Pilots who practise tricks in parks and gardens want a small camera quadcopter that they fly through video goggles and that records 1080p on board. Our customer is a hobby brand that sells through model shops and a web catalogue, ready to fly except for battery and radio. Its buyers crash often, on grass and on concrete, and mend the craft at a bench with common spares. They carry it in a rucksack with the propellers on, and fly it in dry weather with grit and cut grass about. They want it to turn quickly, so mass counts. They set the camera's angle by hand, between slow and fast flying.

The brand has already chosen the camera, the recorder and the battery size. Motors and propellers must interchange with the common spares.

| Need | Target or limit |
|---|---|
| Volume | 3,000 a year |
| Outline seen from above, propellers on | within 210 x 170 mm |
| Mass without battery | 79.2 g |
| Thrust | 2.3 N a rotor |
| Steady electrical power | 355 W at 14.8 V (16.8 V when full) |
| Hard landing | 30 N upward under any one motor, nothing breaks |
| Battery | four cells, 55 g, 60 x 27 x 17 mm, XT30 plug rated 30 A |
| Camera | 14 mm wide, one M2 thread each side; tilts 15 to 40 degrees upward and stays as set |
| Recorder | 28.4 mm square board, 30.5 mm over its corner lobes, four M2 on a 25.5 mm square, memory card at one edge |
| Propeller spares | 3 x 2 inch, 1.5 mm shaft, two M2 5 mm apart |
| Motor spares | four M2 on a 9 mm circle |
| Factory cost, without battery and radio | 110 US dollars |

# The design

The targets pull against each other in one place: 79.2 g has to survive 30 N under one motor. With the 55 g pack the craft would weigh 134 g, or 1.32 N, so four rotors of 2.3 N lift seven times its weight. Thrust is therefore a small load for the frame. The landing knock sizes it.

**Fitting four discs round a camera**

Each propeller sweeps 76.2 mm. A square layout with the motors 82 mm apart would be compact, but the front discs would reach to within 3 mm of the centreline, at the height of the camera's housing. I spread the front motors to 111 mm and leave the rear pair at 82 mm, with 77 mm between the rows. The front discs then clear the canopy by 4 mm and the recorder's side corners by 3 mm, and each front disc clears the rear one by 2.15 mm (78.35 - 76.2). The swept outline is 187 x 153 mm. Diagonal rotors turn the same way, so that yaw comes from the difference between the diagonals.

The recorder's 25.5 mm pattern sets the size of my own two boards, and all three share four M2 screws. I turn the stack 45 degrees, so that each edge of the flight board faces one motor and takes its three phase wires. Set square to the nose, its corners with their screws would face the motors instead. The flight board, with the speed controllers, lies lowest, near the arms, on silicone grommets. The video transmitter is in the middle. The recorder is on top, where the card can be reached from the rear right (left and right are as seen from the front).

**What a hard landing asks of the plate**

Separate bolted arms would be cheaper to replace, but they need overlaps and more screws, and I have no grams for those. I choose one flat plate with two members to each motor. At the rear these are a 4 mm arm from the body's side and a 3 mm strut from the tail. A single 7 mm arm would be as strong in vertical bending, but the spread pair also braces the motor sideways.

The rear arm is the worst case: 30 N x 46 mm over 7 x 3.5²/6 = 14.3 mm³ gives 97 MPa. Beside a strap slot I expect about 130 MPa, still to be tested. Woven glass-epoxy stands about 340 MPa in bending along the weave and 250 at 45 degrees to it. Carbon laminate is about three times as stiff, and here the cost target decides. Glass-epoxy can be drilled and routed in panels on the same line as the two circuit boards. Carbon would save under 4 g of the plate's 19 g. A 3 mm sheet would save nearly 3 g more, but an arm would bend (3.5/3)³ = 1.6 times as far, so I keep 3.5 mm. Windows take out what the load doesn't need.

A soft moulded guard cups each motor pad and forms a 3 mm skid. Clamping the motor through soft plastic would let its screws work loose. I use step screws instead: the 3 mm step passes through the guard and seats on the plate, so the clamp is metal on laminate.

**Getting 2.3 N from a 15 mm motor**

The ideal power for 2.3 N on this disc is 2.3^1.5 / √(2 x 1.2 x 0.00456) = 33 W. Four motors on 355 W get 6 A each at 14.8 V. I wind for 4,500 rpm per volt, which gives 2.1 mN m per ampere, so 12.7 mN m at 6 A. At 45,000 rpm that is 60 W on the shaft. The propeller must therefore turn 55% of its shaft power into thrust, which is plausible for this size and must be measured. The 12 A peak gives 25 mN m for turns. Four motors at 12 A could draw up to 48 A through a 30 A plug, so the flight board takes back the common throttle above 30 A, about 7.4 A a motor.

A geared motor would turn a larger propeller better, but the disc is fixed, so the propeller is screwed straight to the rotor. The stator is 11 mm across, with nine teeth and fourteen 0.35 mm sheets. Twelve 0.6 mm magnets run round it with a 0.2 mm gap. Sheet of 0.2 mm would have a third of the eddy loss, but would need 25 sheets of dearer strip; again cost decides. Copper loss is 6² x 0.15 = 5.4 W, and ten windows in the bell let air at the windings.

Two 1.5 x 4 x 2 mm shielded bearings sit 7.4 mm apart between centres. In flight the thrust pulls the shaft up against its clip and washer; in a landing its collar bears on the upper bearing. Base and bell are turned from 7075 aluminium. The shaft is headed, hardened and ground.

The propellers are moulded in polycarbonate, which bends before it breaks. I keep most of the section at 1.1 mm or more so that it fills. A thinner blade would cost less power, and that is a trade I accept.

**Canopy, camera and battery**

The canopy holds the camera and the antenna and takes the upside-down crashes. A rigid shell can crack there, so it is TPU with 2.2 mm walls, injection moulded; 3,000 a year pays for the tool. Two M2 screws with washers squeeze its cheeks onto the camera. A squeeze of 0.1 mm on the 2 mm seat gives about 23 N a side, which holds some 50 N mm by friction. The 3.7 g camera, 5 mm off its pivot, asks under 2 N mm at 10 g. The lens meets the canopy at -10 and 56 degrees.

On top, the pack would foul the canopy, so it hangs below on two straps, against four 3 mm rubber pads that clear the screw heads and the 2.4 mm battery wires. Centred 8.7 mm behind the rotors' middle, it brings the centre of mass to (91 x -9.8 + 55 x 8.7) / 146 = 2.8 mm ahead of it, by my estimate.

The phase wires run along the arms under tape. The battery wires pass under the rear right strut and rise through its window. The antenna lead has a loop under the roof, so the canopy can be laid aside with it plugged in.

**Building and mending it**

The motors are built first and screwed to the plate through their guards. Then come the stack screws, pads, straps and receiver, and the flight board, whose wires are soldered while it is still open from above. The transmitter, recorder and tail posts follow, then the canopy with its camera and antenna. The propellers go on last, after a test without them. A propeller is two screws. A motor is four screws and three solder joints, but the canopy and the two upper boards must come off first to reach the joints. A broken arm means a new plate and a full rebuild, which is the price of one piece.

**Where it stands against the brief**

- Volume, 3,000 a year: not shown yet. Moulds and a stamping die suit it, but the hours to wind and solder 12,000 motors a year have to be worked out.
- Outline: met, 187 x 153 mm against 210 x 170 mm.
- Mass, 79.2 g: missed. I estimate 91 g, 15% over; carbon for the plate would win back under 4 g of that. Thrust is then 6.4 times the flying weight. The target needs a thinner carbon plate, sized afresh for the landing knock, and a lighter canopy and screws as well; will the brand pay for these, or take 91 g plus the tray that the pack needs?
- Thrust, 2.3 N a rotor: to be tested.
- Power, 355 W: to be tested. Shaft power and copper loss come to 4 x 65 = 260 W, which leaves 95 W for iron loss, controllers and boards, but the flight board relies on passing air for cooling, and its temperature must be measured in flight. So must the iron loss in the 0.35 mm sheets.
- Landing, 30 N: to be tested. The sums leave a factor of about 1.9 at the strap slot on the weaker direction of the weave.
- Battery: met for size and plug (a strap needs about 100 of its 130 mm, and 355 W at 14.8 V draws 24 A of the plug's 30 A), but missed for the pack's protection on concrete. With a pack fitted the craft lands on the pack, and the guards touch only when it tips. Concrete can crush a cell and set it alight, so a hard tray under the pack, held by the same two straps, must spread the blow, which still reaches the plate through the cells. Its thickness, and whether the cells stay whole, have to be found by dropping the loaded craft on concrete, and it adds grams. The model below has neither this tray nor the lighter parts asked about under mass, and it can't be released until a tray has kept the cells whole in that drop.
- Camera tilt: range met at both ends, -10 to 56 degrees for the 15 to 40 asked; its hold in a crash, and once the TPU has relaxed under the screws, is to be tested.
- Recorder, propeller and motor mounts: met, with four M2 on a 25.5 mm square, two M2 5 mm apart beside a 1.5 mm shaft, and four M2 on a 9 mm circle.
- Grit: to be tested. The bells are open, and only the bearings' shields keep dirt out.
- Cost: not costed. Parts, tools and labour have to be priced against the 110 dollars before release. The glass-epoxy plate, the moulded soft parts and the thicker stator sheet serve it.

design.py (build123d, millimetres) builds the pieces and their assembly, and ends with product, the parts list, where each made piece names the folder of its shop programs. Its other words: bodies: what moves as one, the first standing still; joins: how the copies of a body hold; joints: a tree, each at 0 in the pose drawn; holds_by: the pair that keeps a setting, or hand, or load; flexible: thin and springy; stops: copies that meet at the end of a range; cables: drawn only; order: each copy with the way it comes from, and how far; show: about six seconds of the product at work; in_place: wound, tied or threaded where it sits; yearly: how many are made in a year; spec: the ratings, loads, sizes and flows of such a product; drives: what moves each axis; tools: tool points with their payload; balances: it walks, flies, swims or balances. Part 1 of 2:

FILE: design.py
"""Three-inch freestyle quadcopter with a 1080p camera. The nose points to -y, z is up."""

import functools
import math

from build123d import *


# ---- Layout
FRONT_SPAN, REAR_SPAN, ROW_GAP = 111, 82, 77
REAR_ARM_ANGLE = 60.5
PLATE_Z, PLATE_T = 3, 3.5
DECK = PLATE_Z + PLATE_T
NOSE_SCREW, TAIL_SCREW = (10.7, -55.5), (6.4, 1.9)
STACK_Y, STACK_TURN, STACK_PITCH = -16.3, 45, 25.5  # 25.5 mm M2 flight-board pattern
M2, M2_PITCH, M2_CLEAR, M2_CORED = 2, 0.4, 2.2, 2.4
HEAD_D, HEAD_H, KEY_AF = 3.5, 1.3, 1.3  # M2 button head
NUT_AF, NUT_H = 4, 1.6  # ISO 4032 M2
STEP_D, STEP_L, STEP_THREAD, STEP_HEAD_D, STEP_HEAD_H = 3, 1.5, 5, 4.2, 1.1  # M2 step screw: the step passes the guard and seats on the plate
SCREW_LENGTHS = {"Propeller screw": 7, "Nose screw": 8, "Tail screw": 6, "Post screw": 8, "Stack screw": 20, "Camera screw": 5}
# name: x, y, way the pad points, angle of the propeller, sense of rotation from above
ROTORS = {
    "front left": (-FRONT_SPAN / 2, -ROW_GAP / 2, 180, 11, -1),
    "front right": (FRONT_SPAN / 2, -ROW_GAP / 2, 0, -9, 1),
    "rear right": (REAR_SPAN / 2, ROW_GAP / 2, REAR_ARM_ANGLE, 55, -1),
    "rear left": (-REAR_SPAN / 2, ROW_GAP / 2, 180 - REAR_ARM_ANGLE, -55, 1),
}

# ---- Frame plate; outlines are (x, y, corner radius) on the +x side
ARM_W, INSIDE_R, EDGE_R = 4, 0.9, 0.6
BAR_FRONT, BAR_REAR = -40.8, -37.1
FRONT_ARM_ROOT, FRONT_ARM_ANGLE = (11, -30), -18.5
BODY_X, EAR_X = 18.3, 20.8
NOSE = [(3.4, -56.9, 1), (4.7, -58.7, EDGE_R), (11.7, -58.7, 1), (13, -55.6, 2), (11.2, -47.3, 4)]
PAD = [(-7.3, 4.9, 2), (-5.3, 6.9, 1.2), (-3, 5.4, 2), (0.6, 5.4, 2), (3.6, 8, EDGE_R), (7.9, 5.8, EDGE_R), (6.2, 3, 1.5)]
PAD_NECK = -9
STRUT_ROOT, STRUT_ANGLE, STRUT_W = (10, 12.8), 35.5, 3
TAIL_Y, TAIL_W, TAIL_X, STRUT_FLARE_R = 13.6, 9.2, 9.6, 8  # the radius flares both edges of the struts' roots, under the canopy's ears
SHAFT_HOLE_D, MOTOR_CIRCLE = 4.4, 9  # four M2 on a 9 mm circle
STRAP_YS, STRAP_W, STRAP_T, STRAP_SPAN, SLOT_W, SLOT_L = (-7, 7.8), 8, 0.7, 6.5, 2, 8.4
BODY_WINDOWS = [[(3, -30.5, 2), (8.4, -25.5, 2), (8.4, -14, 2), (2.2, -14, INSIDE_R), (1, -17.8, INSIDE_R)],  # the capacitor hangs in it, and the tongue is its stop in a crash
                [(7.5, -52.5, 2), (7.5, -41.1, 2)]]  # the receiver bridges it
SIDE_WINDOW = [(11, -24.5, INSIDE_R), (15.2, -18.8, 2), (15.2, -13.8, 2), (11, -8.1, INSIDE_R)]
FRONT_WINDOW_X, FRONT_WINDOW_Y = 3.6, -34.2  # its inner end, under the canopy
PAD_W, PAD_L, PAD_T, PAD_R, PAD_X, PAD_YS = 3.6, 9, 3, 1.5, 7.1, (STRAP_YS[0], 8.7)  # four strips keep the pack off the screw heads and the battery wires
PACK_Y = PAD_YS[1]  # the 55 g pack is centred on the rear pads, which brings the centre of mass within 3 mm of the rotors' middle

# ---- Motor guard
GUARD_WALL, GUARD_PLAY, GUARD_CUP_FROM, GUARD_SOLE_D = 1, 0.3, 1, 14.6
GUARD_SEAT, GUARD_HOLE_D, GUARD_SINK_D, GUARD_BOSS_D = PLATE_Z - STEP_L, 3.3, 4.6, 6.2

# ---- 1105 motor; heights from its mounting face
BASE_D, BASE_T, BASE_ARM_W, BASE_HUB_D = 13, 2, 3.6, 6.2
TUBE_D, TUBE_TOP, STATOR_Z, BASE_BORE_D = 5, 9.4, 3.6, 3.4
STATOR_D, SHEET_T, SHEETS, TEETH = 11, 0.35, 14, 9
TOOTH_W, TIP_T, SLOT_MOUTH, YOKE_D, KEY_D, COAT_T = 1.1, 0.55, 0.9, 6.3, 0.6, 0.05
STATOR_H = SHEETS * SHEET_T
COIL_FROM, COIL_TO, COIL_IN_T, COIL_OUT_T = 3.25, 4.7, 0.55, 1.05
BEARING_D, BEARING_W, RACE_D, BALL_CIRCLE, BALL_D = 4, 2, 2.4, 2.7, 0.7  # 681X, 1.5 x 4 x 2
SHAFT_D, SHAFT_FROM, SHAFT_TO, KNURL_D, COLLAR_T = 1.5, -1.3, 16.5, 1.56, 0.5
JOURNAL_D = SHAFT_D - 0.01  # slides in the bearings
GROOVE_D, GROOVE_W, CLIP_D, CLIP_T = 1.2, 0.4, 3.25, 0.3  # DIN 6799 size 1.2
SHIM_T, END_PLAY = 0.2, 0.1  # the play lies between the shaft's own collar and groove
AIR_GAP, MAGNETS, MAGNET_T, MAGNET_H, MAGNET_ARC = 0.2, 12, 0.6, 5, 29.9  # the arcs close to a ring, and so space each other
BELL_D, BELL_FROM, BELL_TOP, BELL_SEAT_D, BELL_FALL, BELL_SHOULDER_R = 15, 3, 12, 7.4, 0.6, 2
RING_T, RING_TO, BELL_STEP_D = 0.8, 8.6, 12.4
RING_ID = STATOR_D + 2 * (AIR_GAP + MAGNET_T)
RING_D = RING_ID + 2 * RING_T
BELL_UNDER = TUBE_TOP + COLLAR_T
WINDOW_PAIRS, WINDOW_START, WINDOW_IN, WINDOW_OUT, WINDOW_R, WINDOW_SPREAD = 5, 54, 4.4, 5.45, 0.68, 0.85
BOND, LEAD_IN = 0.04, 0.15  # glue line on the diameter, chamfer at small seats
BEARING_SEAT_D = BEARING_D - 0.01  # a light press; each bearing lies between its shoulder and the shaft's collar or washer

# ---- Propeller, 3 x 2 inch, T-mount: 1.5 mm bore and two M2 at 5 mm
PROP_D, PROP_PITCH, PROP_HOLES, PROP_BORE = 76.2, 50.8, 5, 1.55
HUB_L, HUB_W, HUB_H, HUB_DRAFT = 11, 7.2, 5, 1
GATE_Y, GATE_POCKET_D, GATE_POCKET_DEPTH = 2.2, 2, 0.6  # two pockets in the bell's seat take the stub of the hub's gate, either way round
BLADE_Z, BLADE_CAMBER, BLADE_RISE = 2.8, 0.04, 3.8
BLADE_EDGE, BLADE_TAIL, BLADE_NOSE = 0.2, 1, 1.2  # the trailing edge, the length of the taper to it, and that of the round nose
BLADE_WALL = 1.1
# radius, trailing edge, leading edge, thickness
BLADE = [(2, -2.2, 2.2, 2.2), (6, -3.2, 3.7, 1.8), (11, -4.4, 5.2, 1.45), (17, -4.7, 5.7, 1.3), (24, -4.5, 5.2, 1.25), (30, -3.9, 4.2, 1.2),
         (34, -3.4, 3.2, 1.15), (36.4, -3.1, 2.5, 1.15), (37.5, -2.8, 1.5, 1.15), (PROP_D / 2 - 0.05, -1.9, 0, 1.15)]

# ---- Canopy; sections are y, foot x, shoulder x and z, roof edge x and z
CANOPY_NOSE = [(-58.7, 8.3, 8.35, 22, 8.1, 23.5), (-54.5, 8.3, 8.6, 22.8, 7.4, 27), (-50.3, 9.4, 10.2, 23.5, 6.5, 30.4),
               (-46.2, 10.4, 12, 24.1, 5.6, 33.3), (-41, 10.6, 13.4, 24.6, 5, 35.3)]
CANOPY_NECK = [CANOPY_NOSE[-1], (-36.8, 9.8, 11, 26.3, 4.8, 35.9)]
CANOPY_BACK = [CANOPY_NECK[-1], (-30, 9, 9.9, 28, 4.7, 36.1), (-23, 7.9, 8.3, 30, 4.7, 36.1),
               (-17, 7.3, 7.5, 31.5, 4.7, 36), (-10.7, 6.7, 6.9, 32.3, 5.2, 35.8)]
CANOPY_TAIL = [CANOPY_BACK[-1], (-6, 8, 8.1, 32.7, 4.5, 35.6), (2, 3.9, 4, 32.7, 2.5, 35.2), (7.2, 1.3, 1.4, 32.3, 0.7, 35)]
FLANK_BULGE, ROOF_CROWN = 0.05, 0.06
CANOPY_WALL, BROW_T = 2.2, 3.2  # the roof is thicker over the camera
POST_H, POST_D, POST_THREAD = 25, 3.5, 6
TAIL_Z, TAIL_T, FOOT_T = DECK + POST_H, 1.8, 2
SIDE_OPENING = [(-47.3, DECK - 1), (-47.3, DECK + FOOT_T), (-43, 16.5), (-37.8, 24.4), (-30, 26.9), (-23, 29), (-17, 30.6), (-11.5, TAIL_Z)]
EARS = [(6.5, -11), (9.4, -3.8), (10.8, 2), (8.4, 6)]
LENS_WINDOW = [(6.9, -60), (6.9, -54.5), (6.2, -50.8), (4.7, -46.6)]
CHIN_Z, CHIN_T = 13, 1.6
FIN, FIN_T = [(-32, 35.5), (-18.6, 43.8), (-7.6, 45.8), (-6.4, 44.6), (-9.5, 38), (-9.5, 35.5)], 2.2
FAIRING_Z, FAIRING = 35, [(-27, 0.8), (-17, 2.7), (-9, 4.3), (-4, 3.4), (1, 0.6)]
RIB_W, RIB_H = 1.4, 0.45  # along each cheek's brow and the roof's edge
CHEVRON_Z, CHEVRON = 34.4, [(-34, 2.6, 1.1, 36.5), (-28, 3.8, 2, 36.9), (-19.5, 5.8, 4.1, 37), (-14.3, 6.1, 5.1, 36.8), (-10, 5.4, 4.4, 35.9)]  # the fin's plinth: y, half widths of foot and top, top
CHEEK_BOSS_D, CHEEK_SEAT_X, CHEEK_SINK_D = 7, 9, 5.4

# ---- Camera, 14 mm nano size; lengths along its axis from the pivot
PIVOT_Y, PIVOT_Z, CAMERA_TILT, TILT_RANGE = -45, 19.8, 32, (-10, 56)  # flown between 15 and 40
CAMERA_W, CAMERA_CORNER, CAMERA_BACK, CAMERA_FRONT = 14, 3.5, -3.5, 4
HOLDER_D, HOLDER_TO, LENS_THREAD_D, BARREL_D, BARREL_FROM, BARREL_TO, GLASS_D = 9.4, 9, 8, 9.2, 11, 15, 5
CAMERA_THREAD, WASHER_D, WASHER_T = 3.2, 5, 0.3
LEAD_OUT, STRAND_D, STRAND_PITCH, RELIEF_L, RELIEF_T = (4, 2), 0.7, 0.75, 1.5, 0.4  # the lead leaves the back in two rows of three

# ---- Antenna, sleeved 5.8 GHz dipole
ANTENNA_AT, ANTENNA_LEAN = (0, -6, 38), 45
ANTENNA_D, ANTENNA_FROM, ANTENNA_STEP, WHIP_D, ANTENNA_TO = 4.75, -5, 8.5, 3.1, 23
ANTENNA_BORE, BORE_FROM, BORE_TO = 4.5, -11, 14  # the soft boss stretches over the sleeve and grips it

# ---- Board stack
BOARD_W, LOBE_R = 28.4, 2.5
FLIGHT_T, BOARD_T = 1.2, 1
GROMMET_D, GROMMET_NECK_D, GROMMET_LIP = 4.4, 3, 1.7
SPACER_D, SPACER_H = 4, 3
GROMMET_Z = DECK + NUT_H
FLIGHT_Z = GROMMET_Z + GROMMET_LIP
GROMMET_TOP = FLIGHT_Z + FLIGHT_T + GROMMET_LIP
VIDEO_Z = GROMMET_TOP + SPACER_H
RECORDER_Z = VIDEO_Z + BOARD_T + SPACER_H
RECORDER_TOP = RECORDER_Z + BOARD_T
CARD_SLOT, CARD_SLOT_AT = (12.6, 13.6, 1.5), (6.6, -0.8)
CAMERA_PLUG, CAMERA_PLUG_AT = (10, 2.8, 1.3), (2.5, -11.9)
RECORDER_COILS = [(-11.3, 9.2), (-12.3, 5.6), (-12.3, 3.5), (-9.7, 3.8), (-12.6, 1.4), (-12.2, -2.6)]
RECORDER_CHIP_PARTS = [*((u, 10.2) for u in (-9.5, -7.9, -6, -5, -4, -3, -1.8)), *((u, 8.8) for u in (-13.2, -9.4, -7.3, -3.4)), *((-13.3 + k, 7.4) for k in range(10)),
                       *((-10.4 + k, 5.9) for k in range(5)), (-7.6, 4.4), (-6.5, 4.4), (-10.8, 1.7), (7.5, -9.3), (8.5, -9.3), (10, -10.2), (11.4, -9.6), (9.8, -12.2)]
RECORDER_PADS = [(-9.6 + 2 * k, 12.1) for k in range(8)]
RECEIVER, RECEIVER_Y, FOAM_T = (10, 15, 2.6), -46.5, 1
CAPACITOR_D, CAPACITOR_L, CAPACITOR_PITCH, LEAD_D, LEAD_HOLE_D, LEAD_BEND_R = 6.3, 11, 2.5, 0.5, 0.8, 1.2
CAPACITOR_AT, CAPACITOR_DROP, LEAD_REACH = (3.5, -21.5), 4.5, 2.5  # its bung, and how far its axis hangs under the flight board

# ---- Plugs in the stack; kinds are JST series, ways, pitch, and the socket's width, depth and height
PLUG_KINDS = {"Recorder": ("SH", 4, 1, 6, 4.25, 2.9), "Video": ("SUR", 8, 0.8, 8.6, 2.7, 1.75), "Receiver": ("SUR", 3, 0.8, 4.6, 2.7, 1.75)}
SOCKET_US, SOCKET_MOUTH, SOCKET_WALL, PLUG_GRIP, PLUG_TIGHT = {"Recorder": 3.3, "Video": -4.6, "Receiver": -6.4}, 13.3, 0.3, 0.8, 0.04
ANTENNA_SOCKET, UFL_D, UFL_BASE, UFL_BASE_H, UFL_H = (11.6, 5.7), 2, 2.6, 0.35, 1.25  # U.FL
UFL_CAP_D, UFL_MATED_H, UFL_BARREL_D, UFL_BARREL_L = 2.8, 2.4, 1.4, 3.2

# ---- Battery plug, XT30 male, and wiring
PLUG_AT, PLUG_TURN = (4.35, 40.8), 14.5
PLUG_W, PLUG_L, PLUG_H, PLUG_WALL, PLUG_BACK, PIN_PITCH, PIN_D = 10.2, 10.8, 5.2, 0.6, 3.5, 5, 2
PLUG_LIP, GRIP_L, GRIP_DEPTH = 0.7, 2.2, 0.35
CUP_D, CUP_L, SLEEVE_D, SLEEVE_L, SLEEVE_DRAW = 2.5, 3, 3.3, 9, 0.8
BATTERY_WIRE_D, PHASE_WIRE_D, SIGNAL_WIRE_D, FINE_WIRE_D, COAX_D = 2.4, 1.1, 0.8, 0.4, 1.1
BEND = 3.3  # radius of the thin cables' bends, in diameters
TAPE_T, REAR_TAPE_L, REAR_TAPE_AT, FRONT_TAPE_L, FRONT_TAPE_AT = 0.25, 8.5, -43.5, 5.5, 12.3

BOTTOM = (Align.CENTER, Align.CENTER, Align.MIN)
TOP = (Align.CENTER, Align.CENTER, Align.MAX)


def turned(origin, angle, a, b=0):
    """The point a along and b to the left of the line that leaves origin at angle."""
    c, s = math.cos(math.radians(angle)), math.sin(math.radians(angle))
    return origin[0] + a * c - b * s, origin[1] + a * s + b * c


def crossing(p, p_angle, q, q_angle):
    """Where two lines meet, each given by a point and an angle."""
    ux, uy = turned((0, 0), q_angle, 1)
    return turned(p, p_angle, ((q[0] - p[0]) * uy - (q[1] - p[1]) * ux) / math.sin(math.radians(q_angle - p_angle)))


def both_sides(half):
    return [*half, *((-p[0], *p[1:]) for p in reversed(half))]


def rounded(corners):
    """A face through corners (x, y, radius)."""
    if sum(a[0] * b[1] - b[0] * a[1] for a, b in zip(corners, [*corners[1:], corners[0]])) < 0:
        corners = corners[::-1]
    points, bends = [Vector(c[:2]) for c in corners], []
    for before, here, after, (*_, r) in zip([points[-1], *points], points, [*points[1:], points[0]], corners):
        back, on = (before - here).normalized(), (after - here).normalized()
        reach = r / math.tan(math.radians(back.get_angle(on)) / 2)
        bends.append((here + back * reach, here + on * reach, on * -1))
    with BuildSketch(mode=Mode.PRIVATE) as face:
        with BuildLine():
            for (start, end, way), (following, *_) in zip(bends, [*bends[1:], bends[0]]):
                if start != end:
                    TangentArc(end, start, tangent=way)
                Line(end, following)
        make_face()
    return face.sketch if face.face().normal_at().Z > 0 else Sketch([-face.face()])


def spun(profile):
    """A solid of revolution about z through (radius, z)."""
    with BuildPart(mode=Mode.PRIVATE) as body:
        with BuildSketch(Plane.XZ):
            Polygon(*profile, align=None)
        revolve(axis=Axis.Z)
    return body.part


def on_board(u, v):
    return turned((0, STACK_Y), STACK_TURN, u, v)


BOARD_HOLES = [(u * STACK_PITCH / 2, v * STACK_PITCH / 2) for u, v in ((1, 1), (-1, 1), (-1, -1), (1, -1))]
STACK_SCREWS = [on_board(*hole) for hole in BOARD_HOLES]
NOSE_SCREWS, TAIL_SCREWS = both_sides([NOSE_SCREW]), both_sides([TAIL_SCREW])
MOTOR_HOLES = [turned((0, 0), 45 + 90 * k, MOTOR_CIRCLE / 2) for k in range(4)]
MOTOR_SCREWS = [turned((x, y), way, *hole) for x, y, way, *_ in ROTORS.values() for hole in MOTOR_HOLES]
PAD_OUTLINE = [*((a, -b, r) for a, b, r in PAD), *reversed(PAD)]
CAPACITOR_HOLES = [turned((0, 0), -STACK_TURN, CAPACITOR_AT[0] + LEAD_REACH, CAPACITOR_AT[1] - STACK_Y + side * CAPACITOR_PITCH / 2) for side in (1, -1)]
FRONT_MOTOR, REAR_MOTOR = ROTORS["front right"][:2], ROTORS["rear right"][:2]


# ================================================================ frame
@functools.cache
def make_frame_plate():
    front_arm = turned(FRONT_ARM_ROOT, FRONT_ARM_ANGLE, 0, ARM_W)
    outer, inner = (turned(REAR_MOTOR, REAR_ARM_ANGLE, PAD_NECK, side * ARM_W / 2) for side in (-1, 1))
    strut = turned(STRUT_ROOT, STRUT_ANGLE, 0, -STRUT_W)
    neck_x, ear = FRONT_MOTOR[0] + PAD_NECK, EAR_X - BODY_X
    outline = [
        *NOSE, (NOSE[-1][0], BAR_FRONT, 3), (neck_x, BAR_FRONT, 1.5),
        *((*turned(FRONT_MOTOR, 0, a, b), r) for a, b, r in PAD_OUTLINE),
        (neck_x, 2 * FRONT_MOTOR[1] - BAR_FRONT, 1.5), (*turned(front_arm, FRONT_ARM_ANGLE, 20), 20), (*crossing(front_arm, FRONT_ARM_ANGLE, (BODY_X, 0), 90), 4),
        (BODY_X, STACK_Y - 1.7 * ear, 1.5), (EAR_X, STACK_Y - 0.7 * ear, 2.5), (EAR_X, STACK_Y + 0.7 * ear, 2.5), (BODY_X, STACK_Y + 1.7 * ear, 1.5),
        (*crossing(outer, REAR_ARM_ANGLE, (BODY_X, 0), 90), 5), (*outer, 1.5),
        *((*turned(REAR_MOTOR, REAR_ARM_ANGLE, a, b), r) for a, b, r in PAD_OUTLINE),
        (*crossing(STRUT_ROOT, STRUT_ANGLE, turned(REAR_MOTOR, REAR_ARM_ANGLE, *PAD[0][:2]), REAR_ARM_ANGLE + 55), INSIDE_R),
        (*crossing(STRUT_ROOT, STRUT_ANGLE, (TAIL_X, 0), 90), STRUT_FLARE_R), (TAIL_W / 2, TAIL_Y, 3)]
    front_window = [(FRONT_WINDOW_X, BAR_REAR, 1.5), (*crossing(FRONT_ARM_ROOT, FRONT_ARM_ANGLE, (0, BAR_REAR), 0), INSIDE_R),
                    (*crossing(FRONT_ARM_ROOT, FRONT_ARM_ANGLE, (FRONT_WINDOW_X, FRONT_WINDOW_Y), STACK_TURN), 1.5), (FRONT_WINDOW_X, FRONT_WINDOW_Y, 1.5)]
    rear_window = [(*crossing(inner, REAR_ARM_ANGLE, (TAIL_X, -1.5), -50), 1.5), (*crossing(inner, REAR_ARM_ANGLE, strut, STRUT_ANGLE), INSIDE_R),
                   (*crossing(strut, STRUT_ANGLE, (TAIL_X, 0), 90), STRUT_FLARE_R), (TAIL_X, -1.5, 3)]
    with BuildPart() as plate:
        with BuildSketch():
            add(rounded(both_sides(outline)))
            for window in (front_window, rear_window, SIDE_WINDOW):
                add(rounded(window), mode=Mode.SUBTRACT)
                add(rounded([(-x, y, r) for x, y, r in window]), mode=Mode.SUBTRACT)
            with Locations(*both_sides([(STRAP_SPAN / 2, y) for y in STRAP_YS])):
                SlotOverall(SLOT_L, SLOT_W, rotation=90, mode=Mode.SUBTRACT)
            for window in BODY_WINDOWS:
                add(rounded(both_sides(window)), mode=Mode.SUBTRACT)
            with Locations(*[rotor[:2] for rotor in ROTORS.values()]):
                Circle(SHAFT_HOLE_D / 2, mode=Mode.SUBTRACT)
            with Locations(*MOTOR_SCREWS, *STACK_SCREWS, *NOSE_SCREWS, *TAIL_SCREWS):
                Circle(M2_CLEAR / 2, mode=Mode.SUBTRACT)
        extrude(amount=PLATE_T)
    return plate.part


@functools.cache
def make_motor_guard():
    with BuildSketch(mode=Mode.PRIVATE) as cup:
        offset(rounded([(a, b, 0) for a, b, _ in PAD_OUTLINE]), GUARD_PLAY + GUARD_WALL, kind=Kind.INTERSECTION)
        split(bisect_by=Plane.YZ.offset(GUARD_CUP_FROM))
    with BuildPart() as guard:
        with BuildSketch():
            add(rounded(PAD_OUTLINE))
            add(cup.sketch)
            with Locations(*MOTOR_HOLES):
                Circle(GUARD_BOSS_D / 2)
        extrude(amount=PLATE_Z)
        with BuildSketch(Plane.XY.offset(PLATE_Z)):
            add(cup.sketch)
            offset(rounded(PAD_OUTLINE), GUARD_PLAY, mode=Mode.SUBTRACT)
        extrude(amount=PLATE_T)
        # a skid under the pad: its edge slopes in to the sole
        add(spun([(0, 0), (GUARD_SOLE_D / 2, 0), (GUARD_SOLE_D / 2 + DECK, DECK), (0, DECK)]), mode=Mode.INTERSECT)
        Cylinder(SHAFT_HOLE_D / 2 - 0.5, PLATE_Z, align=BOTTOM, mode=Mode.SUBTRACT)
        with Locations(*MOTOR_HOLES):
            Cylinder(GUARD_HOLE_D / 2, PLATE_Z, align=BOTTOM, mode=Mode.SUBTRACT)
            Cylinder(GUARD_SINK_D / 2, GUARD_SEAT, align=BOTTOM, mode=Mode.SUBTRACT)
    return guard.part


@functools.cache
def make_battery_pad():
    with BuildPart() as pad:
        with BuildSketch():
            RectangleRounded(PAD_W, PAD_L, PAD_R)
        extrude(amount=PAD_T)
    return pad.part


# ================================================================ canopy
def canopy_section(y, foot, shoulder, shoulder_z, roof, roof_z, wall=0):
    """The hull across y: cheeks, bulged flanks and a crowned roof; with a wall, the room inside."""
    if wall:
        foot, shoulder, shoulder_z, roof = foot - wall, shoulder - wall, shoulder_z - 0.3 * wall, roof - 0.7 * wall
        roof_z = max(roof_z - (BROW_T if y <= CANOPY_NOSE[-1][0] else wall), shoulder_z + 0.1)
    floor = DECK - wall
    with BuildSketch(Plane.XZ.offset(-y), mode=Mode.PRIVATE) as section:
        with BuildLine():
            flank = FLANK_BULGE * math.hypot(shoulder - roof, roof_z - shoulder_z)
            Polyline((-shoulder, shoulder_z), (-foot, floor), (foot, floor), (shoulder, shoulder_z))
            SagittaArc((shoulder, shoulder_z), (roof, roof_z), -flank)
            SagittaArc((roof, roof_z), (-roof, roof_z), -ROOF_CROWN * roof)
            SagittaArc((-roof, roof_z), (-shoulder, shoulder_z), -flank)
        make_face()
    return section.sketch.face()


CAMERA = Location((0, PIVOT_Y, PIVOT_Z), (90 - CAMERA_TILT, 0, 0))
ANTENNA = Location(ANTENNA_AT, (-ANTENNA_LEAN, 0, 0))


@functools.cache
def make_canopy(drilled=True):
    with BuildPart() as canopy:
        for run in (CANOPY_NOSE, CANOPY_NECK, CANOPY_BACK, CANOPY_TAIL):
            loft([canopy_section(*row) for row in run], ruled=run is CANOPY_TAIL)
        for y, foot, top, z in CHEVRON:
            with BuildSketch(Plane.XZ.offset(-y)):
                Polygon(*both_sides([(foot, CHEVRON_Z), (top, z)]), align=None)
        loft(ruled=True)
        for side in (1, -1):
            for y, *_, roof, roof_z in (*CANOPY_NOSE, *CANOPY_BACK[:-1]):
                with BuildSketch(Plane.XZ.offset(-y)):
                    with Locations((side * (roof - RIB_W / 3), roof_z + RIB_H)):
                        Trapezoid(RIB_W, RIB_W, 80, align=(Align.CENTER, Align.MAX))
            loft()
        with BuildSketch(Plane.XY.offset(FAIRING_Z)):
            with BuildLine():
                side = Spline(*[(r, y) for y, r in FAIRING])
                Polyline(side @ 1, (0, FAIRING[-1][0]), (0, FAIRING[0][0]), side @ 0)
            make_face()
        revolve(axis=Axis((0, 0, FAIRING_Z), (0, 1, 0)), revolution_arc=-180)
        with BuildPart(mode=Mode.SUBTRACT):  # the room inside; the camera's bosses stand in it, joined to the cheeks all round
            for run in (CANOPY_NOSE, CANOPY_NECK, CANOPY_BACK):
                loft([canopy_section(*row, CANOPY_WALL) for row in run])
            with Locations(*[Plane((side * CAMERA_W / 2, PIVOT_Y, PIVOT_Z), z_dir=(side, 0, 0)) for side in (1, -1)]):
                Cylinder(CHEEK_BOSS_D / 2, 10, align=BOTTOM, mode=Mode.SUBTRACT)
        with BuildSketch(Plane.YZ):
            Polygon(*SIDE_OPENING[::-1], (10, DECK - 1), (10, TAIL_Z), align=None)
        extrude(amount=20, both=True, mode=Mode.SUBTRACT)
        with BuildSketch(Plane.XY.offset(CHIN_Z)):
            Polygon(*both_sides(LENS_WINDOW), align=None)
        extrude(amount=30, mode=Mode.SUBTRACT)
        # feet and chin follow the plate's nose
        with BuildSketch(Plane.XY.offset(DECK)):
            add(rounded(both_sides([*NOSE[:-1], (*NOSE[-1][:2], 0), (LENS_WINDOW[0][0], NOSE[-1][1], 0), (LENS_WINDOW[0][0], NOSE[0][1] + CHIN_T, 0)])))
        extrude(amount=FOOT_T)
        with BuildSketch(Plane.XY.offset(DECK)):
            add(rounded(both_sides([*NOSE[:2], (LENS_WINDOW[0][0] + 0.5, NOSE[1][1], 0), (LENS_WINDOW[0][0] + 0.5, NOSE[0][1] + CHIN_T, 0)])))
        extrude(amount=CHIN_Z - DECK)
        with BuildSketch(Plane.XY.offset(TAIL_Z)):
            add(rounded(both_sides([(x, y, 1 if y > 0 else 0) for x, y in EARS])))
        extrude(amount=TAIL_T)
        with BuildSketch(Plane.YZ):
            add(rounded([(y, z, 0.8 if z > 40 else 0) for y, z in FIN]))
        extrude(amount=FIN_T / 2, both=True)
        for side in (1, -1):
            with Locations(Plane((side * CAMERA_W / 2, PIVOT_Y, PIVOT_Z), z_dir=(side, 0, 0))):
                Cylinder(M2_CORED / 2, 10, align=BOTTOM, mode=Mode.SUBTRACT)
            with Locations(Plane((side * CHEEK_SEAT_X, PIVOT_Y, PIVOT_Z), z_dir=(side, 0, 0))):
                Cylinder(CHEEK_SINK_D / 2, 10, align=BOTTOM, mode=Mode.SUBTRACT)
        if drilled:
            with Locations(ANTENNA * Pos(0, 0, BORE_FROM) * Rot(0, 0, 90)):
                Cylinder(ANTENNA_BORE / 2, BORE_TO - BORE_FROM, align=BOTTOM, mode=Mode.SUBTRACT)
        with Locations(*[(x, y, DECK) for x, y in NOSE_SCREWS], *[(x, y, TAIL_Z) for x, y in TAIL_SCREWS]):
            Cylinder(M2_CORED / 2, FOOT_T, align=BOTTOM, mode=Mode.SUBTRACT)
    return canopy.part


# ================================================================ motor
BASE_PROFILE = [(BEARING_SEAT_D / 2 + LEAD_IN, 0), (BASE_D / 2 - LEAD_IN, 0), (BASE_D / 2, LEAD_IN), (BASE_D / 2, BASE_T), (BASE_HUB_D / 2, BASE_T), (BASE_HUB_D / 2, STATOR_Z),
                (TUBE_D / 2, STATOR_Z), (TUBE_D / 2, TUBE_TOP - LEAD_IN), (TUBE_D / 2 - LEAD_IN, TUBE_TOP), (BEARING_SEAT_D / 2 + LEAD_IN, TUBE_TOP),
                (BEARING_SEAT_D / 2, TUBE_TOP - LEAD_IN), (BEARING_SEAT_D / 2, TUBE_TOP - BEARING_W), (BASE_BORE_D / 2, TUBE_TOP - BEARING_W),
                (BASE_BORE_D / 2, BEARING_W), (BEARING_SEAT_D / 2, BEARING_W), (BEARING_SEAT_D / 2, LEAD_IN)]
BASE_NOTCH_R = 1.6
BASE_NOTCH = [(BASE_ARM_W / math.sqrt(2), 0, BASE_NOTCH_R), *((BASE_ARM_W / math.sqrt(2) + 6, side * 6, 0) for side in (-1, 1))]


@functools.cache
def make_motor_base():
    with BuildPart() as base:
        add(spun(BASE_PROFILE))
        with BuildSketch():
            with PolarLocations(0, 4):
                add(rounded(BASE_NOTCH))
        extrude(amount=BASE_T, mode=Mode.SUBTRACT)
        with Locations(*MOTOR_HOLES):
            Cylinder(M2 / 2, BASE_T, align=BOTTOM, mode=Mode.SUBTRACT)
    return base.part


def stator_slot(lining=0):
    """The corners of one slot, which lies about the x axis."""
    half, tooth = 180 / TEETH, TOOTH_W / 2 + lining
    flank = lambda r: turned((0, 0), half, math.sqrt(r * r - tooth * tooth), -tooth)
    neck, mouth = STATOR_D / 2 - TIP_T - lining, SLOT_MOUTH / 2 - lining
    side = [(*flank(YOKE_D / 2 + lining), 0.2 - lining), (*flank(neck), 0.2 - lining), (neck + 0.1, mouth, 0.18), (STATOR_D / 2 + 0.5, mouth, 0)]
    return [*((x, -y, r) for x, y, r in side), *reversed(side)]


@functools.cache
def make_stator_lamination():
    with BuildPart() as sheet:
        with BuildSketch():
            Circle(STATOR_D / 2)
            Circle((TUBE_D + BOND) / 2, mode=Mode.SUBTRACT)
            with Locations(((TUBE_D + BOND) / 2, 0)):  # the stacking mandrel's key lines the teeth up
                Circle(KEY_D / 2, mode=Mode.SUBTRACT)
            with PolarLocations(0, TEETH, start_angle=180 / TEETH):
                add(rounded(stator_slot()), mode=Mode.SUBTRACT)
        extrude(amount=SHEET_T)
    return sheet.part


@functools.cache
def make_slot_coat():
    """Epoxy on the slots' walls and both ends of the teeth; the bore, its seat and the pole faces stay bare."""
    with BuildPart() as coat:
        with BuildSketch(Plane.XY.offset(STATOR_Z - COAT_T)):
            Circle(STATOR_D / 2 - TIP_T + COAT_T)
            Circle(YOKE_D / 2 - COAT_T / 2, mode=Mode.SUBTRACT)
            with PolarLocations(0, TEETH, start_angle=180 / TEETH):
                add(rounded(stator_slot(COAT_T)), mode=Mode.SUBTRACT)
        extrude(amount=STATOR_H + 2 * COAT_T)
        extrude(make_stator_lamination().faces().sort_by(Axis.Z)[0].moved(Pos(0, 0, STATOR_Z)), amount=STATOR_H, dir=(0, 0, 1), mode=Mode.SUBTRACT)
    return coat.part


LEAD_R, LEAD_Z = 5.2, 1.2


@functools.cache
def make_winding():
    """Nine coils, their crossovers and the sleeved tails that take the three phase wires."""
    with BuildPart() as coil:
        for r, t in ((COIL_FROM, COIL_IN_T), (COIL_TO, COIL_OUT_T)):
            with BuildSketch(Plane((r, 0, STATOR_Z + STATOR_H / 2), x_dir=(0, 1, 0), z_dir=(1, 0, 0))):
                RectangleRounded(TOOTH_W + 2 * (COAT_T + t), STATOR_H + 2 * (COAT_T + t), t + 0.2)
        loft()
        with Locations((0, 0, STATOR_Z - COAT_T)):
            Box(STATOR_D, TOOTH_W + 2 * COAT_T, STATOR_H + 2 * COAT_T, align=BOTTOM, mode=Mode.SUBTRACT)
    with BuildPart() as winding:
        with PolarLocations(0, TEETH):
            add(coil.part)
        add(spun([(3.8, STATOR_Z - 0.9), (4.4, STATOR_Z - 0.9), (4.4, STATOR_Z - 0.4), (3.8, STATOR_Z - 0.4)]))
        with Locations((-(LEAD_R + 4) / 2, 0, LEAD_Z - PHASE_WIRE_D / 2)):
            Box(LEAD_R - 4, 2.6, STATOR_Z - 0.7 - LEAD_Z + PHASE_WIRE_D / 2, align=BOTTOM)
    return winding.part


@functools.cache
def make_bearing_outer():
    """The outer ring with its shields and ball set."""
    race, shield = BASE_BORE_D / 2 - 0.1, RACE_D / 2 + 0.03
    with BuildPart() as outer:
        add(spun([(race, 0), (BEARING_D / 2, 0), (BEARING_D / 2, BEARING_W), (race, BEARING_W), (race, BEARING_W - 0.1), (shield, BEARING_W - 0.1), (shield, 0.1), (race, 0.1)]))
        with Locations((0, 0, BEARING_W / 2)):
            Torus(BALL_CIRCLE / 2, BALL_D / 2)
    return outer.part


def ring(outside, bore, height):
    with BuildPart() as body:
        Cylinder(outside / 2, height, align=BOTTOM)
        Cylinder(bore / 2, height, align=BOTTOM, mode=Mode.SUBTRACT)
    return body.part


@functools.cache
def make_bearing_inner():
    with BuildPart() as inner:
        add(ring(RACE_D, SHAFT_D, BEARING_W))
        with Locations((0, 0, BEARING_W / 2)):
            Torus(BALL_CIRCLE / 2, BALL_D / 2 + 0.01, mode=Mode.SUBTRACT)
    return inner.part


CLIP_Z = -SHIM_T - END_PLAY - CLIP_T
GROOVE_TOP = CLIP_Z + GROOVE_W
KNURL_FROM, KNURL_TO = BELL_UNDER + LEAD_IN, BELL_TOP - 0.1


@functools.cache
def make_motor_shaft():
    """Pressed into the bell from inside, up to its collar, which then runs on the upper bearing's inner ring."""
    r, groove, collar, knurl = JOURNAL_D / 2, GROOVE_D / 2, RACE_D / 2, KNURL_D / 2
    return spun([(0, SHAFT_FROM), (r - LEAD_IN, SHAFT_FROM), (r, SHAFT_FROM + LEAD_IN), (r, CLIP_Z), (groove, CLIP_Z), (groove, GROOVE_TOP), (r, GROOVE_TOP), (r, TUBE_TOP),
                 (collar, TUBE_TOP), (collar, BELL_UNDER), (knurl, BELL_UNDER), (knurl, KNURL_TO), (r, KNURL_TO), (r, SHAFT_TO - LEAD_IN), (r - LEAD_IN, SHAFT_TO), (0, SHAFT_TO)])


@functools.cache
def make_thrust_washer():
    return ring(RACE_D, SHAFT_D + 0.05, SHIM_T)


@functools.cache
def make_shaft_clip():
    with BuildPart() as clip:
        with BuildSketch():
            Circle(CLIP_D / 2)
            Circle(GROOVE_D / 2, mode=Mode.SUBTRACT)
            Polygon((0, -0.5), (0.5, -0.5), (2, -1.2), (2, 1.2), (0.5, 0.5), (0, 0.5), align=None, mode=Mode.SUBTRACT)
        extrude(amount=CLIP_T)
    return clip.part


BELL_OUTSIDE = [(BELL_SEAT_D / 2, BELL_TOP, 0), (BELL_D / 2, BELL_TOP - BELL_FALL, BELL_SHOULDER_R), (BELL_D / 2, BELL_FROM, 0)]
BELL_INSIDE = [((RING_D + BOND) / 2 + LEAD_IN, BELL_FROM, 0), ((RING_D + BOND) / 2, BELL_FROM + LEAD_IN, 0), ((RING_D + BOND) / 2, RING_TO, 0),
               (BELL_STEP_D / 2, RING_TO, 0), (BELL_STEP_D / 2, BELL_UNDER, 0)]


def bell_windows():
    """A wide window about the x axis and the narrow one beside it."""
    with BuildSketch(mode=Mode.PRIVATE) as pair:
        offset(rounded([(WINDOW_IN, 0, 0), (WINDOW_OUT - 0.1, -WINDOW_SPREAD, 0), (WINDOW_OUT - 0.1, WINDOW_SPREAD, 0)]), WINDOW_R)
        with PolarLocations((WINDOW_IN + WINDOW_OUT) / 2, 1, start_angle=180 / WINDOW_PAIRS):
            SlotCenterToCenter(WINDOW_OUT - WINDOW_IN, 2 * WINDOW_R)
    return pair.sketch


@functools.cache
def make_bell_cap():
    with BuildPart() as cap:
        with BuildSketch(Plane.XZ):
            add(rounded([(SHAFT_D / 2, BELL_TOP, 0), *BELL_OUTSIDE, *BELL_INSIDE, (SHAFT_D / 2 + LEAD_IN, BELL_UNDER, 0), (SHAFT_D / 2, BELL_UNDER + LEAD_IN, 0)]))
        revolve(axis=Axis.Z)
        with BuildSketch(Plane.XY.offset(BELL_UNDER)):
            with PolarLocations(0, WINDOW_PAIRS, start_angle=WINDOW_START):
                add(bell_windows())
            with GridLocations(PROP_HOLES, 0, 2, 1):
                Circle(M2 / 2)
        extrude(amount=BELL_TOP - BELL_UNDER, mode=Mode.SUBTRACT)
        with BuildSketch(Plane.XY.offset(BELL_TOP)):
            with GridLocations(0, 2 * GATE_Y, 1, 2):
                Circle(GATE_POCKET_D / 2)
        extrude(amount=-GATE_POCKET_DEPTH, mode=Mode.SUBTRACT)
    return cap.part


@functools.cache
def make_flux_ring():
    inside, outside = RING_ID / 2, RING_D / 2
    return spun([(inside, BELL_FROM), (outside, BELL_FROM), (outside, RING_TO - LEAD_IN), (outside - LEAD_IN, RING_TO), (inside, RING_TO)])


@functools.cache
def make_magnet():
    with BuildPart() as magnet:
        with BuildSketch(Plane.XZ):
            with Locations((RING_ID / 2 - MAGNET_T, RING_TO - MAGNET_H)):
                Rectangle(MAGNET_T - BOND / 2, MAGNET_H, align=Align.MIN)
        revolve(axis=Axis.Z, revolution_arc=MAGNET_ARC)
    return magnet.part


# ================================================================ propellers
def blade_line(r, trailing, leading, t):
    """The point of the camber line at t, from 0 at the trailing edge to 1 at the leading edge."""
    chord = leading - trailing
    rise = min(chord * PROP_PITCH / (2 * math.pi * r), BLADE_RISE, 0.45 * chord)
    return trailing + t * chord, BLADE_Z + (t - 0.5) * rise + BLADE_CAMBER * chord * (4 * t * (1 - t) - 0.7)


def aerofoil(chord, thick):
    """Places along the chord from the trailing edge, and the thickness at each."""
    tail, nose, brow = min(BLADE_TAIL / chord, 0.27), min(BLADE_NOSE / chord, 0.27), (thick + BLADE_WALL) / 2
    return [(0, BLADE_EDGE), (tail / 2, 0.4 * BLADE_EDGE + 0.6 * BLADE_WALL), (tail, BLADE_WALL), (1.6 * tail, (thick + brow) / 2), (0.6, thick), (1 - nose, brow), (1 - nose / 4, 0.68 * brow)]


@functools.cache
def blade():
    """One anticlockwise blade along +x: a twisted aerofoil with a round nose and a thin trailing edge."""
    with BuildPart() as wing:
        for r, trailing, leading, thick in BLADE:
            line = [(*blade_line(r, trailing, leading, t), height / 2) for t, height in aerofoil(leading - trailing, thick)]
            with BuildSketch(Plane.YZ.offset(r)):
                with BuildLine():
                    points = [*((y, z + half) for y, z, half in line), blade_line(r, trailing, leading, 1), *((y, z - half) for y, z, half in reversed(line))]
                    skin = Spline(*points)
                    Line(skin @ 1, skin @ 0)
                make_face()
        loft()
    return wing.part


@functools.cache
def make_propeller_ccw():
    with BuildPart() as prop:
        for z in (0, HUB_H):
            with BuildSketch(Plane.XY.offset(z)):
                lean = z * math.tan(math.radians(HUB_DRAFT))
                Ellipse(HUB_L / 2 - lean, HUB_W / 2 - lean)
        loft()
        with PolarLocations(0, 2):
            add(blade())
        Cylinder(PROP_BORE / 2, HUB_H, align=BOTTOM, mode=Mode.SUBTRACT)
        with GridLocations(PROP_HOLES, 0, 2, 1):
            Cylinder(M2_CLEAR / 2, HUB_H, align=BOTTOM, mode=Mode.SUBTRACT)
    return prop.part


@functools.cache
def make_propeller_cw():
    with BuildPart() as prop:
        add(make_propeller_ccw())
        mirror(about=Plane.XZ, mode=Mode.REPLACE)
    return prop.part


# ================================================================ boards
def board_outline(hole):
    with BuildSketch(mode=Mode.PRIVATE) as outline:
        RectangleRounded(BOARD_W, BOARD_W, 2)
        with Locations(*BOARD_HOLES):
            Circle(LOBE_R)
        fillet(outline.vertices().filter_by(lambda v: abs(max(abs(v.X), abs(v.Y)) - BOARD_W / 2) < 0.001), 1)
        with Locations(*BOARD_HOLES):
            Circle(hole / 2, mode=Mode.SUBTRACT)
    return outline.sketch


@functools.cache
def make_flight_board():
    with BuildPart() as board:
        extrude(board_outline(GROMMET_NECK_D), amount=FLIGHT_T)
        with Locations(*CAPACITOR_HOLES):
            Cylinder(LEAD_HOLE_D / 2, FLIGHT_T, align=BOTTOM, mode=Mode.SUBTRACT)
    return board.part


@functools.cache
def make_video_board():
    with BuildPart() as board:
        extrude(board_outline(M2_CLEAR), amount=BOARD_T)
    return board.part

@functools.cache
def make_recorder_board():
    with BuildPart() as board:
        extrude(board_outline(M2_CLEAR), amount=BOARD_T)
        with Locations((-1, -1, 0)):  # video processor
            Box(13, 13, 1, align=TOP)
        with Locations((-4.5, -5.5, BOARD_T)):  # memory
            Box(5, 6, 0.8, align=BOTTOM)
        with Locations((-5.4, 8.8, BOARD_T)):  # regulator
            Box(2.4, 1.4, 0.7, align=BOTTOM)
        with Locations((8.4, -11.9, BOARD_T)):  # microphone
            Box(1.2, 3, 0.9, align=BOTTOM)
    return board.part


@functools.cache
def make_card_slot():
    """Takes a microSD card, 11 wide, from the rear right edge."""
    length, width, height = CARD_SLOT
    with BuildPart() as slot:
        Box(length, width, height, align=BOTTOM)
        with Locations((0.5, 0, 0.4)):
            Box(length, 11.2, 0.9, align=BOTTOM, mode=Mode.SUBTRACT)
    return slot.part


def block(length, width, height, edge):
    with BuildPart() as body:
        Box(length, width, height, align=BOTTOM)
        chamfer(body.edges().group_by(Axis.Z)[-1], edge)
    return body.part


@functools.cache
def make_camera_plug():
    return block(*CAMERA_PLUG, 0.3)


@functools.cache
def make_recorder_coil():
    return block(2, 1.7, 1, 0.2)


@functools.cache
def make_recorder_chip_part():
    return block(0.6, 1, 0.5, 0.05)


@functools.cache
def make_recorder_pad():
    return block(1.2, 2, 0.3, 0.2)


@functools.cache
def make_receiver():
    with BuildPart() as receiver:
        add(block(*RECEIVER, 0.6))
        with Locations((0, -RECEIVER[1] / 2 + 2, RECEIVER[2])):  # ceramic antenna
            Box(6, 2, 1, align=BOTTOM)
    return receiver.part


@functools.cache
def make_foam_tape():
    with BuildPart() as tape:
        with BuildSketch():
            RectangleRounded(*RECEIVER[:2], 1)
        extrude(amount=FOAM_T)
    return tape.part


@functools.cache
def make_capacitor():
    """The can lies along -x from its bung; both leads are bent up into the flight board."""
    r = CAPACITOR_D / 2
    with BuildPart() as capacitor:
        with BuildSketch():
            Polygon((0, 0), (0, r - 0.3), (-0.3, r), (-1, r), (-1.5, r - 0.3), (-2, r), (0.3 - CAPACITOR_L, r), (-CAPACITOR_L, r - 0.3), (-CAPACITOR_L, 0), align=None)
        revolve(axis=Axis.X)
        for y in (CAPACITOR_PITCH / 2, -CAPACITOR_PITCH / 2):
            with BuildLine(Plane.XZ.offset(-y)):
                FilletPolyline((0, 0), (LEAD_REACH, 0), (LEAD_REACH, CAPACITOR_DROP + FLIGHT_T + 0.5), radius=LEAD_BEND_R)
            with BuildSketch(Plane((0, y, 0), z_dir=(1, 0, 0))):
                Circle(LEAD_D / 2)
            sweep()
    return capacitor.part


def plug_nose(kind, tight=0):
    """What enters the socket, which faces +y from its mouth; the cut corners key it."""
    *_, width, depth, height = PLUG_KINDS[kind]
    half, top = (width + tight) / 2 - 2 * SOCKET_WALL, height - SOCKET_WALL
    with BuildPart(mode=Mode.PRIVATE) as nose:
        with BuildSketch(Plane.XZ):
            Polygon(*both_sides([(half, SOCKET_WALL), (half, top - 0.4), (half - 0.4, top)]), align=None)
        extrude(amount=depth - 2 * SOCKET_WALL)
    return nose.part


def wire_socket(kind):
    with BuildPart() as socket:
        Box(*PLUG_KINDS[kind][3:], align=(Align.CENTER, Align.MAX, Align.MIN))
        add(plug_nose(kind), mode=Mode.SUBTRACT)
    return socket.part


def wire_plug(kind):
    *_, width, _, height = PLUG_KINDS[kind]
    with BuildPart() as plug:
        add(plug_nose(kind, PLUG_TIGHT))
        with Locations((0, 0, SOCKET_WALL)):
            Box(width, PLUG_GRIP, height - 2 * SOCKET_WALL, align=(Align.CENTER, Align.MIN, Align.MIN))
    return plug.part


@functools.cache
def make_recorder_socket():
    return wire_socket("Recorder")


@functools.cache
def make_recorder_plug():
    return wire_plug("Recorder")


@functools.cache
def make_video_socket():
    return wire_socket("Video")


@functools.cache
def make_video_plug():
    return wire_plug("Video")


@functools.cache
def make_receiver_socket():
    return wire_socket("Receiver")


@functools.cache
def make_receiver_plug():
    return wire_plug("Receiver")


@functools.cache
def make_antenna_socket():
    with BuildPart() as socket:
        Box(UFL_BASE, UFL_BASE, UFL_BASE_H, align=BOTTOM)
        Cylinder(UFL_D / 2, UFL_H, align=BOTTOM)
    return socket.part


@functools.cache
def make_antenna_plug():
    with BuildPart() as plug:
        add(spun([(0, UFL_H), (UFL_D / 2, UFL_H), (UFL_D / 2, UFL_BASE_H), (UFL_CAP_D / 2, UFL_BASE_H), (UFL_CAP_D / 2, UFL_MATED_H), (0, UFL_MATED_H)]))
        with BuildSketch(Plane((UFL_BARREL_L, 0, UFL_MATED_H - UFL_BARREL_D / 2 - 0.05), z_dir=(-1, 0, 0))):
            Circle(UFL_BARREL_D / 2)
        extrude(amount=UFL_BARREL_L - UFL_D / 2 - 0.1)
    return plug.part


@functools.cache
def make_grommet():
    bore, neck, r, top = M2 / 2 + 0.02, GROMMET_NECK_D / 2, GROMMET_D / 2, 2 * GROMMET_LIP + FLIGHT_T
    return spun([(bore, 0), (r - 0.4, 0), (r, 0.4), (r, GROMMET_LIP), (neck, GROMMET_LIP), (neck, top - GROMMET_LIP), (r, top - GROMMET_LIP), (r, top - 0.4), (r - 0.4, top), (bore, top)])


@functools.cache
def make_spacer():
    return ring(SPACER_D, M2_CLEAR, SPACER_H)


# ================================================================ camera, antenna, plug
@functools.cache
def make_camera_case():
    with BuildPart() as case:
        with BuildSketch(Plane.XY.offset(CAMERA_BACK)):
            RectangleRounded(CAMERA_W, CAMERA_W, CAMERA_CORNER)
        extrude(amount=CAMERA_FRONT - CAMERA_BACK)
        chamfer(case.edges().group_by(Axis.Z)[-1], 1.2)
        add(spun([(0, CAMERA_FRONT), (5.6, CAMERA_FRONT), (5.2, 6.5), (HOLDER_D / 2, 6.8), (HOLDER_D / 2, HOLDER_TO), (LENS_THREAD_D / 2, HOLDER_TO), (LENS_THREAD_D / 2, 5), (0, 5)]))
        for side in (1, -1):
            with Locations(Plane((side * CAMERA_W / 2, 0, 0), z_dir=(side, 0, 0))):
                Cylinder(M2 / 2, CAMERA_THREAD + 0.5, align=TOP, mode=Mode.SUBTRACT)
    return case.part


@functools.cache
def make_camera_lens():
    r, thread = BARREL_D / 2, LENS_THREAD_D / 2
    with BuildPart() as lens:
        add(spun([(0, 5), (thread, 5), (thread, BARREL_FROM), (r - 0.2, BARREL_FROM), (r, BARREL_FROM + 0.2), (r, BARREL_TO - 0.3), (r - 0.3, BARREL_TO), (r - 0.9, BARREL_TO),
                  (GLASS_D / 2, BARREL_TO - 0.6), (GLASS_D / 2, BARREL_TO - 1.4), (0, BARREL_TO - 1.4)]))
        with BuildSketch(Plane.XY.offset(HOLDER_TO)):  # knurled lock ring
            Circle(HOLDER_D / 2)
            with PolarLocations(HOLDER_D / 2, 30):
                Rectangle(0.35, 0.35, rotation=45, mode=Mode.SUBTRACT)
        extrude(amount=1.2)
    return lens.part


@functools.cache
def make_lens_glass():
    with BuildPart() as glass:
        with BuildSketch(Plane.XZ):
            with BuildLine():
                Polyline((0, BARREL_TO), (0, BARREL_TO - 1.4), (GLASS_D / 2, BARREL_TO - 1.4), (GLASS_D / 2, BARREL_TO - 0.6))
                TangentArc((0, BARREL_TO), (GLASS_D / 2, BARREL_TO - 0.6), tangent=(1, 0))
            make_face()
        revolve(axis=Axis.Z)
    return glass.part


@functools.cache
def make_lead_sleeve():
    """Strain relief of the camera's lead."""
    with BuildPart() as sleeve:
        with BuildSketch():
            RectangleRounded(3 * STRAND_PITCH + 2 * RELIEF_T, 2 * STRAND_PITCH + 2 * RELIEF_T, STRAND_D / 2 + RELIEF_T)
            RectangleRounded(3 * STRAND_PITCH, 2 * STRAND_PITCH, STRAND_D / 2, mode=Mode.SUBTRACT)
        extrude(amount=RELIEF_L)
    return sleeve.part


@functools.cache
def make_antenna():
    r, whip = ANTENNA_D / 2, WHIP_D / 2
    with BuildPart() as antenna:
        with BuildSketch(Plane.XZ):
            add(rounded([(0, ANTENNA_FROM, 0), (r - 0.6, ANTENNA_FROM, 0), (r, ANTENNA_FROM + 0.6, 0), (r, ANTENNA_STEP, 2), (whip, ANTENNA_STEP + 2, 2), (whip, ANTENNA_TO, 0),
                         (whip - 0.35, ANTENNA_TO, 0), (whip - 0.35, ANTENNA_TO - 2, 0), (0, ANTENNA_TO - 2, 0)]))
        revolve(axis=Axis.Z)
    return antenna.part


@functools.cache
def make_plug_housing():
    """XT30 male shroud along z; its chamfered side is the minus pole."""
    w, h = PLUG_W / 2, PLUG_H / 2
    shape = rounded([(w, -h, 0.4), (w, h, 0.4), (1.3 - w, h, 0.4), (-w, h - 1.3, 0.4), (-w, 1.3 - h, 0.4), (1.3 - w, -h, 0.4)])
    with BuildPart() as housing:
        extrude(shape, amount=PLUG_L)
        with BuildSketch(Plane.XY.offset(PLUG_BACK)):
            offset(shape, -PLUG_WALL)
        extrude(amount=PLUG_L, mode=Mode.SUBTRACT)
        with GridLocations(PIN_PITCH, 0, 2, 1):
            Cylinder(CUP_D / 2, PLUG_BACK, align=BOTTOM, mode=Mode.SUBTRACT)
        with BuildSketch(Plane.XY.offset(PLUG_LIP)):  # finger grips in the narrow sides
            add(shape)
            offset(shape, -GRIP_DEPTH, mode=Mode.SUBTRACT)
            Rectangle(PLUG_W - 3, PLUG_H, mode=Mode.SUBTRACT)
        extrude(amount=GRIP_L, mode=Mode.SUBTRACT)
    return housing.part


@functools.cache
def make_plug_pin():
    return spun([(0, -CUP_L), (CUP_D / 2, -CUP_L), (CUP_D / 2, PLUG_BACK), (PIN_D / 2, PLUG_BACK), (PIN_D / 2, PLUG_L - 1.6), (PIN_D / 2 - 0.4, PLUG_L - 1.2), (0, PLUG_L - 1.2)])


@functools.cache
def make_plug_sleeve():
    with BuildPart() as sleeve:
        with BuildLine(Plane.XZ):
            Line((0, 0), (0, -CUP_L))
            TangentArc((0, -CUP_L), (SLEEVE_DRAW, -SLEEVE_L), tangent=(0, -1))
        with BuildSketch():
            Circle(SLEEVE_D / 2)
            Circle(CUP_D / 2, mode=Mode.SUBTRACT)
        sweep()
    return sleeve.part


def wrap(length):
    """Tape along x round an arm and the three wires on it."""
    w, top = ARM_W / 2, PLATE_T + PHASE_WIRE_D + 0.1
    inside = rounded(both_sides([(w, 0, 0), (w, top, 0.6)]))
    with BuildPart() as tape:
        with BuildSketch(Plane.YZ):
            offset(inside, TAPE_T)
            add(inside, mode=Mode.SUBTRACT)
        extrude(amount=length / 2, both=True)
    return tape.part


@functools.cache
def make_rear_tape():
    return wrap(REAR_TAPE_L)


@functools.cache
def make_front_tape():
    return wrap(FRONT_TAPE_L)


@functools.cache
def make_battery_strap():
    with BuildPart() as strap:
        with BuildSketch(Plane.XZ):
            add(rounded(both_sides([(STRAP_SPAN / 2 + STRAP_T / 2, -2 * STRAP_T, 1.5), (STRAP_SPAN / 2 + STRAP_T / 2, PLATE_T + STRAP_T, 1.3)])))
            add(rounded(both_sides([(STRAP_SPAN / 2 - STRAP_T / 2, 0, 0.6), (STRAP_SPAN / 2 - STRAP_T / 2, PLATE_T, 0.6)])), mode=Mode.SUBTRACT)
        extrude(amount=STRAP_W / 2, both=True)
    return strap.part


# ================================================================ fasteners
@functools.cache
def button_screw(length):
    with BuildPart() as screw:
        with BuildSketch(Plane.XZ):
            with BuildLine():
                Polyline((0.95, HEAD_H), (0, HEAD_H), (0, -length), (M2 / 2 - 0.2, -length), (M2 / 2, 0.2 - length), (M2 / 2, 0), (HEAD_D / 2, 0), (HEAD_D / 2, 0.3))
                RadiusArc((HEAD_D / 2, 0.3), (0.95, HEAD_H), -1.6)
            make_face()
        revolve(axis=Axis.Z)
        with BuildSketch(Plane.XY.offset(HEAD_H)):
            RegularPolygon(KEY_AF / 2, 6, major_radius=False)
        extrude(amount=-0.9, mode=Mode.SUBTRACT)
    return screw.part


@functools.cache
def make_motor_screw():
    head, step, tip = STEP_HEAD_D / 2, STEP_D / 2, -STEP_L - STEP_THREAD
    with BuildPart() as screw:
        add(spun([(0, tip), (M2 / 2 - 0.2, tip), (M2 / 2, tip + 0.2), (M2 / 2, -STEP_L), (step, -STEP_L), (step, 0), (head, 0), (head, STEP_HEAD_H / 2), (step, STEP_HEAD_H), (0, STEP_HEAD_H)]))
        with BuildSketch(Plane.XY.offset(STEP_HEAD_H)):
            RegularPolygon(KEY_AF / 2, 6, major_radius=False)
        extrude(amount=-STEP_L, mode=Mode.SUBTRACT)
    return screw.part


def make_propeller_screw():
    return button_screw(SCREW_LENGTHS["Propeller screw"])


def make_nose_screw():
    return button_screw(SCREW_LENGTHS["Nose screw"])


def make_tail_screw():
    return button_screw(SCREW_LENGTHS["Tail screw"])


def make_post_screw():
    return button_screw(SCREW_LENGTHS["Post screw"])


def make_stack_screw():
    return button_screw(SCREW_LENGTHS["Stack screw"])


def make_camera_screw():
    return button_screw(SCREW_LENGTHS["Camera screw"])


@functools.cache
def hex_nut():
    with BuildPart() as nut:
        with BuildSketch():
            RegularPolygon(NUT_AF / 2, 6, major_radius=False)
        extrude(amount=NUT_H)
        add(spun([(M2 / 2, 0), (NUT_AF / 2, 0), (NUT_AF / 2 + 0.4, 0.3), (NUT_AF / 2 + 0.4, NUT_H - 0.3), (NUT_AF / 2, NUT_H), (M2 / 2, NUT_H)]), mode=Mode.INTERSECT)
    return nut.part


def make_stack_nut():
    return hex_nut()


def make_top_nut():
    return hex_nut()


def make_nose_nut():
    return hex_nut()


@functools.cache
def make_camera_washer():
    return ring(WASHER_D, M2_CLEAR, WASHER_T)


@functools.cache
def make_tail_post():
    r, hole = POST_D / 2, M2 / 2
    return spun([(0, POST_THREAD), (hole, POST_THREAD), (hole, 0), (r, 0), (r, POST_H), (hole, POST_H), (hole, POST_H - POST_THREAD), (0, POST_H - POST_THREAD)])


# ================================================================ places
DOWN = Rot(180, 0, 0)
MOTORS = [Location((x, y, DECK), way) for x, y, way, *_ in ROTORS.values()]
BELLS = [Location((x, y, DECK), angle) for x, y, _, angle, _ in ROTORS.values()]
SENSES = [rotor[4] for rotor in ROTORS.values()]
STACK = Location((0, STACK_Y, 0), STACK_TURN)
RECORDER = STACK * Pos(0, 0, RECORDER_TOP)
PLUG = Location((*PLUG_AT, PLUG_H / 2), PLUG_TURN) * Rot(-90, 0, 0)
POLES = [PLUG * Rot(0, 0, turn) * Pos(-PIN_PITCH / 2, 0, 0) for turn in (0, 180)]
CHEEKS = [Location((side * CHEEK_SEAT_X, PIVOT_Y, PIVOT_Z), (0, side * 90, 0)) for side in (1, -1)]
REAR_TAPE, FRONT_TAPE = turned(REAR_MOTOR, REAR_ARM_ANGLE, REAR_TAPE_AT), turned(FRONT_ARM_ROOT, FRONT_ARM_ANGLE, FRONT_TAPE_AT, ARM_W / 2)
BEARING_ZS = (0, TUBE_TOP - BEARING_W)
RECORDER_SOCKET = STACK * Pos(SOCKET_US["Recorder"], SOCKET_MOUTH, FLIGHT_Z + FLIGHT_T)
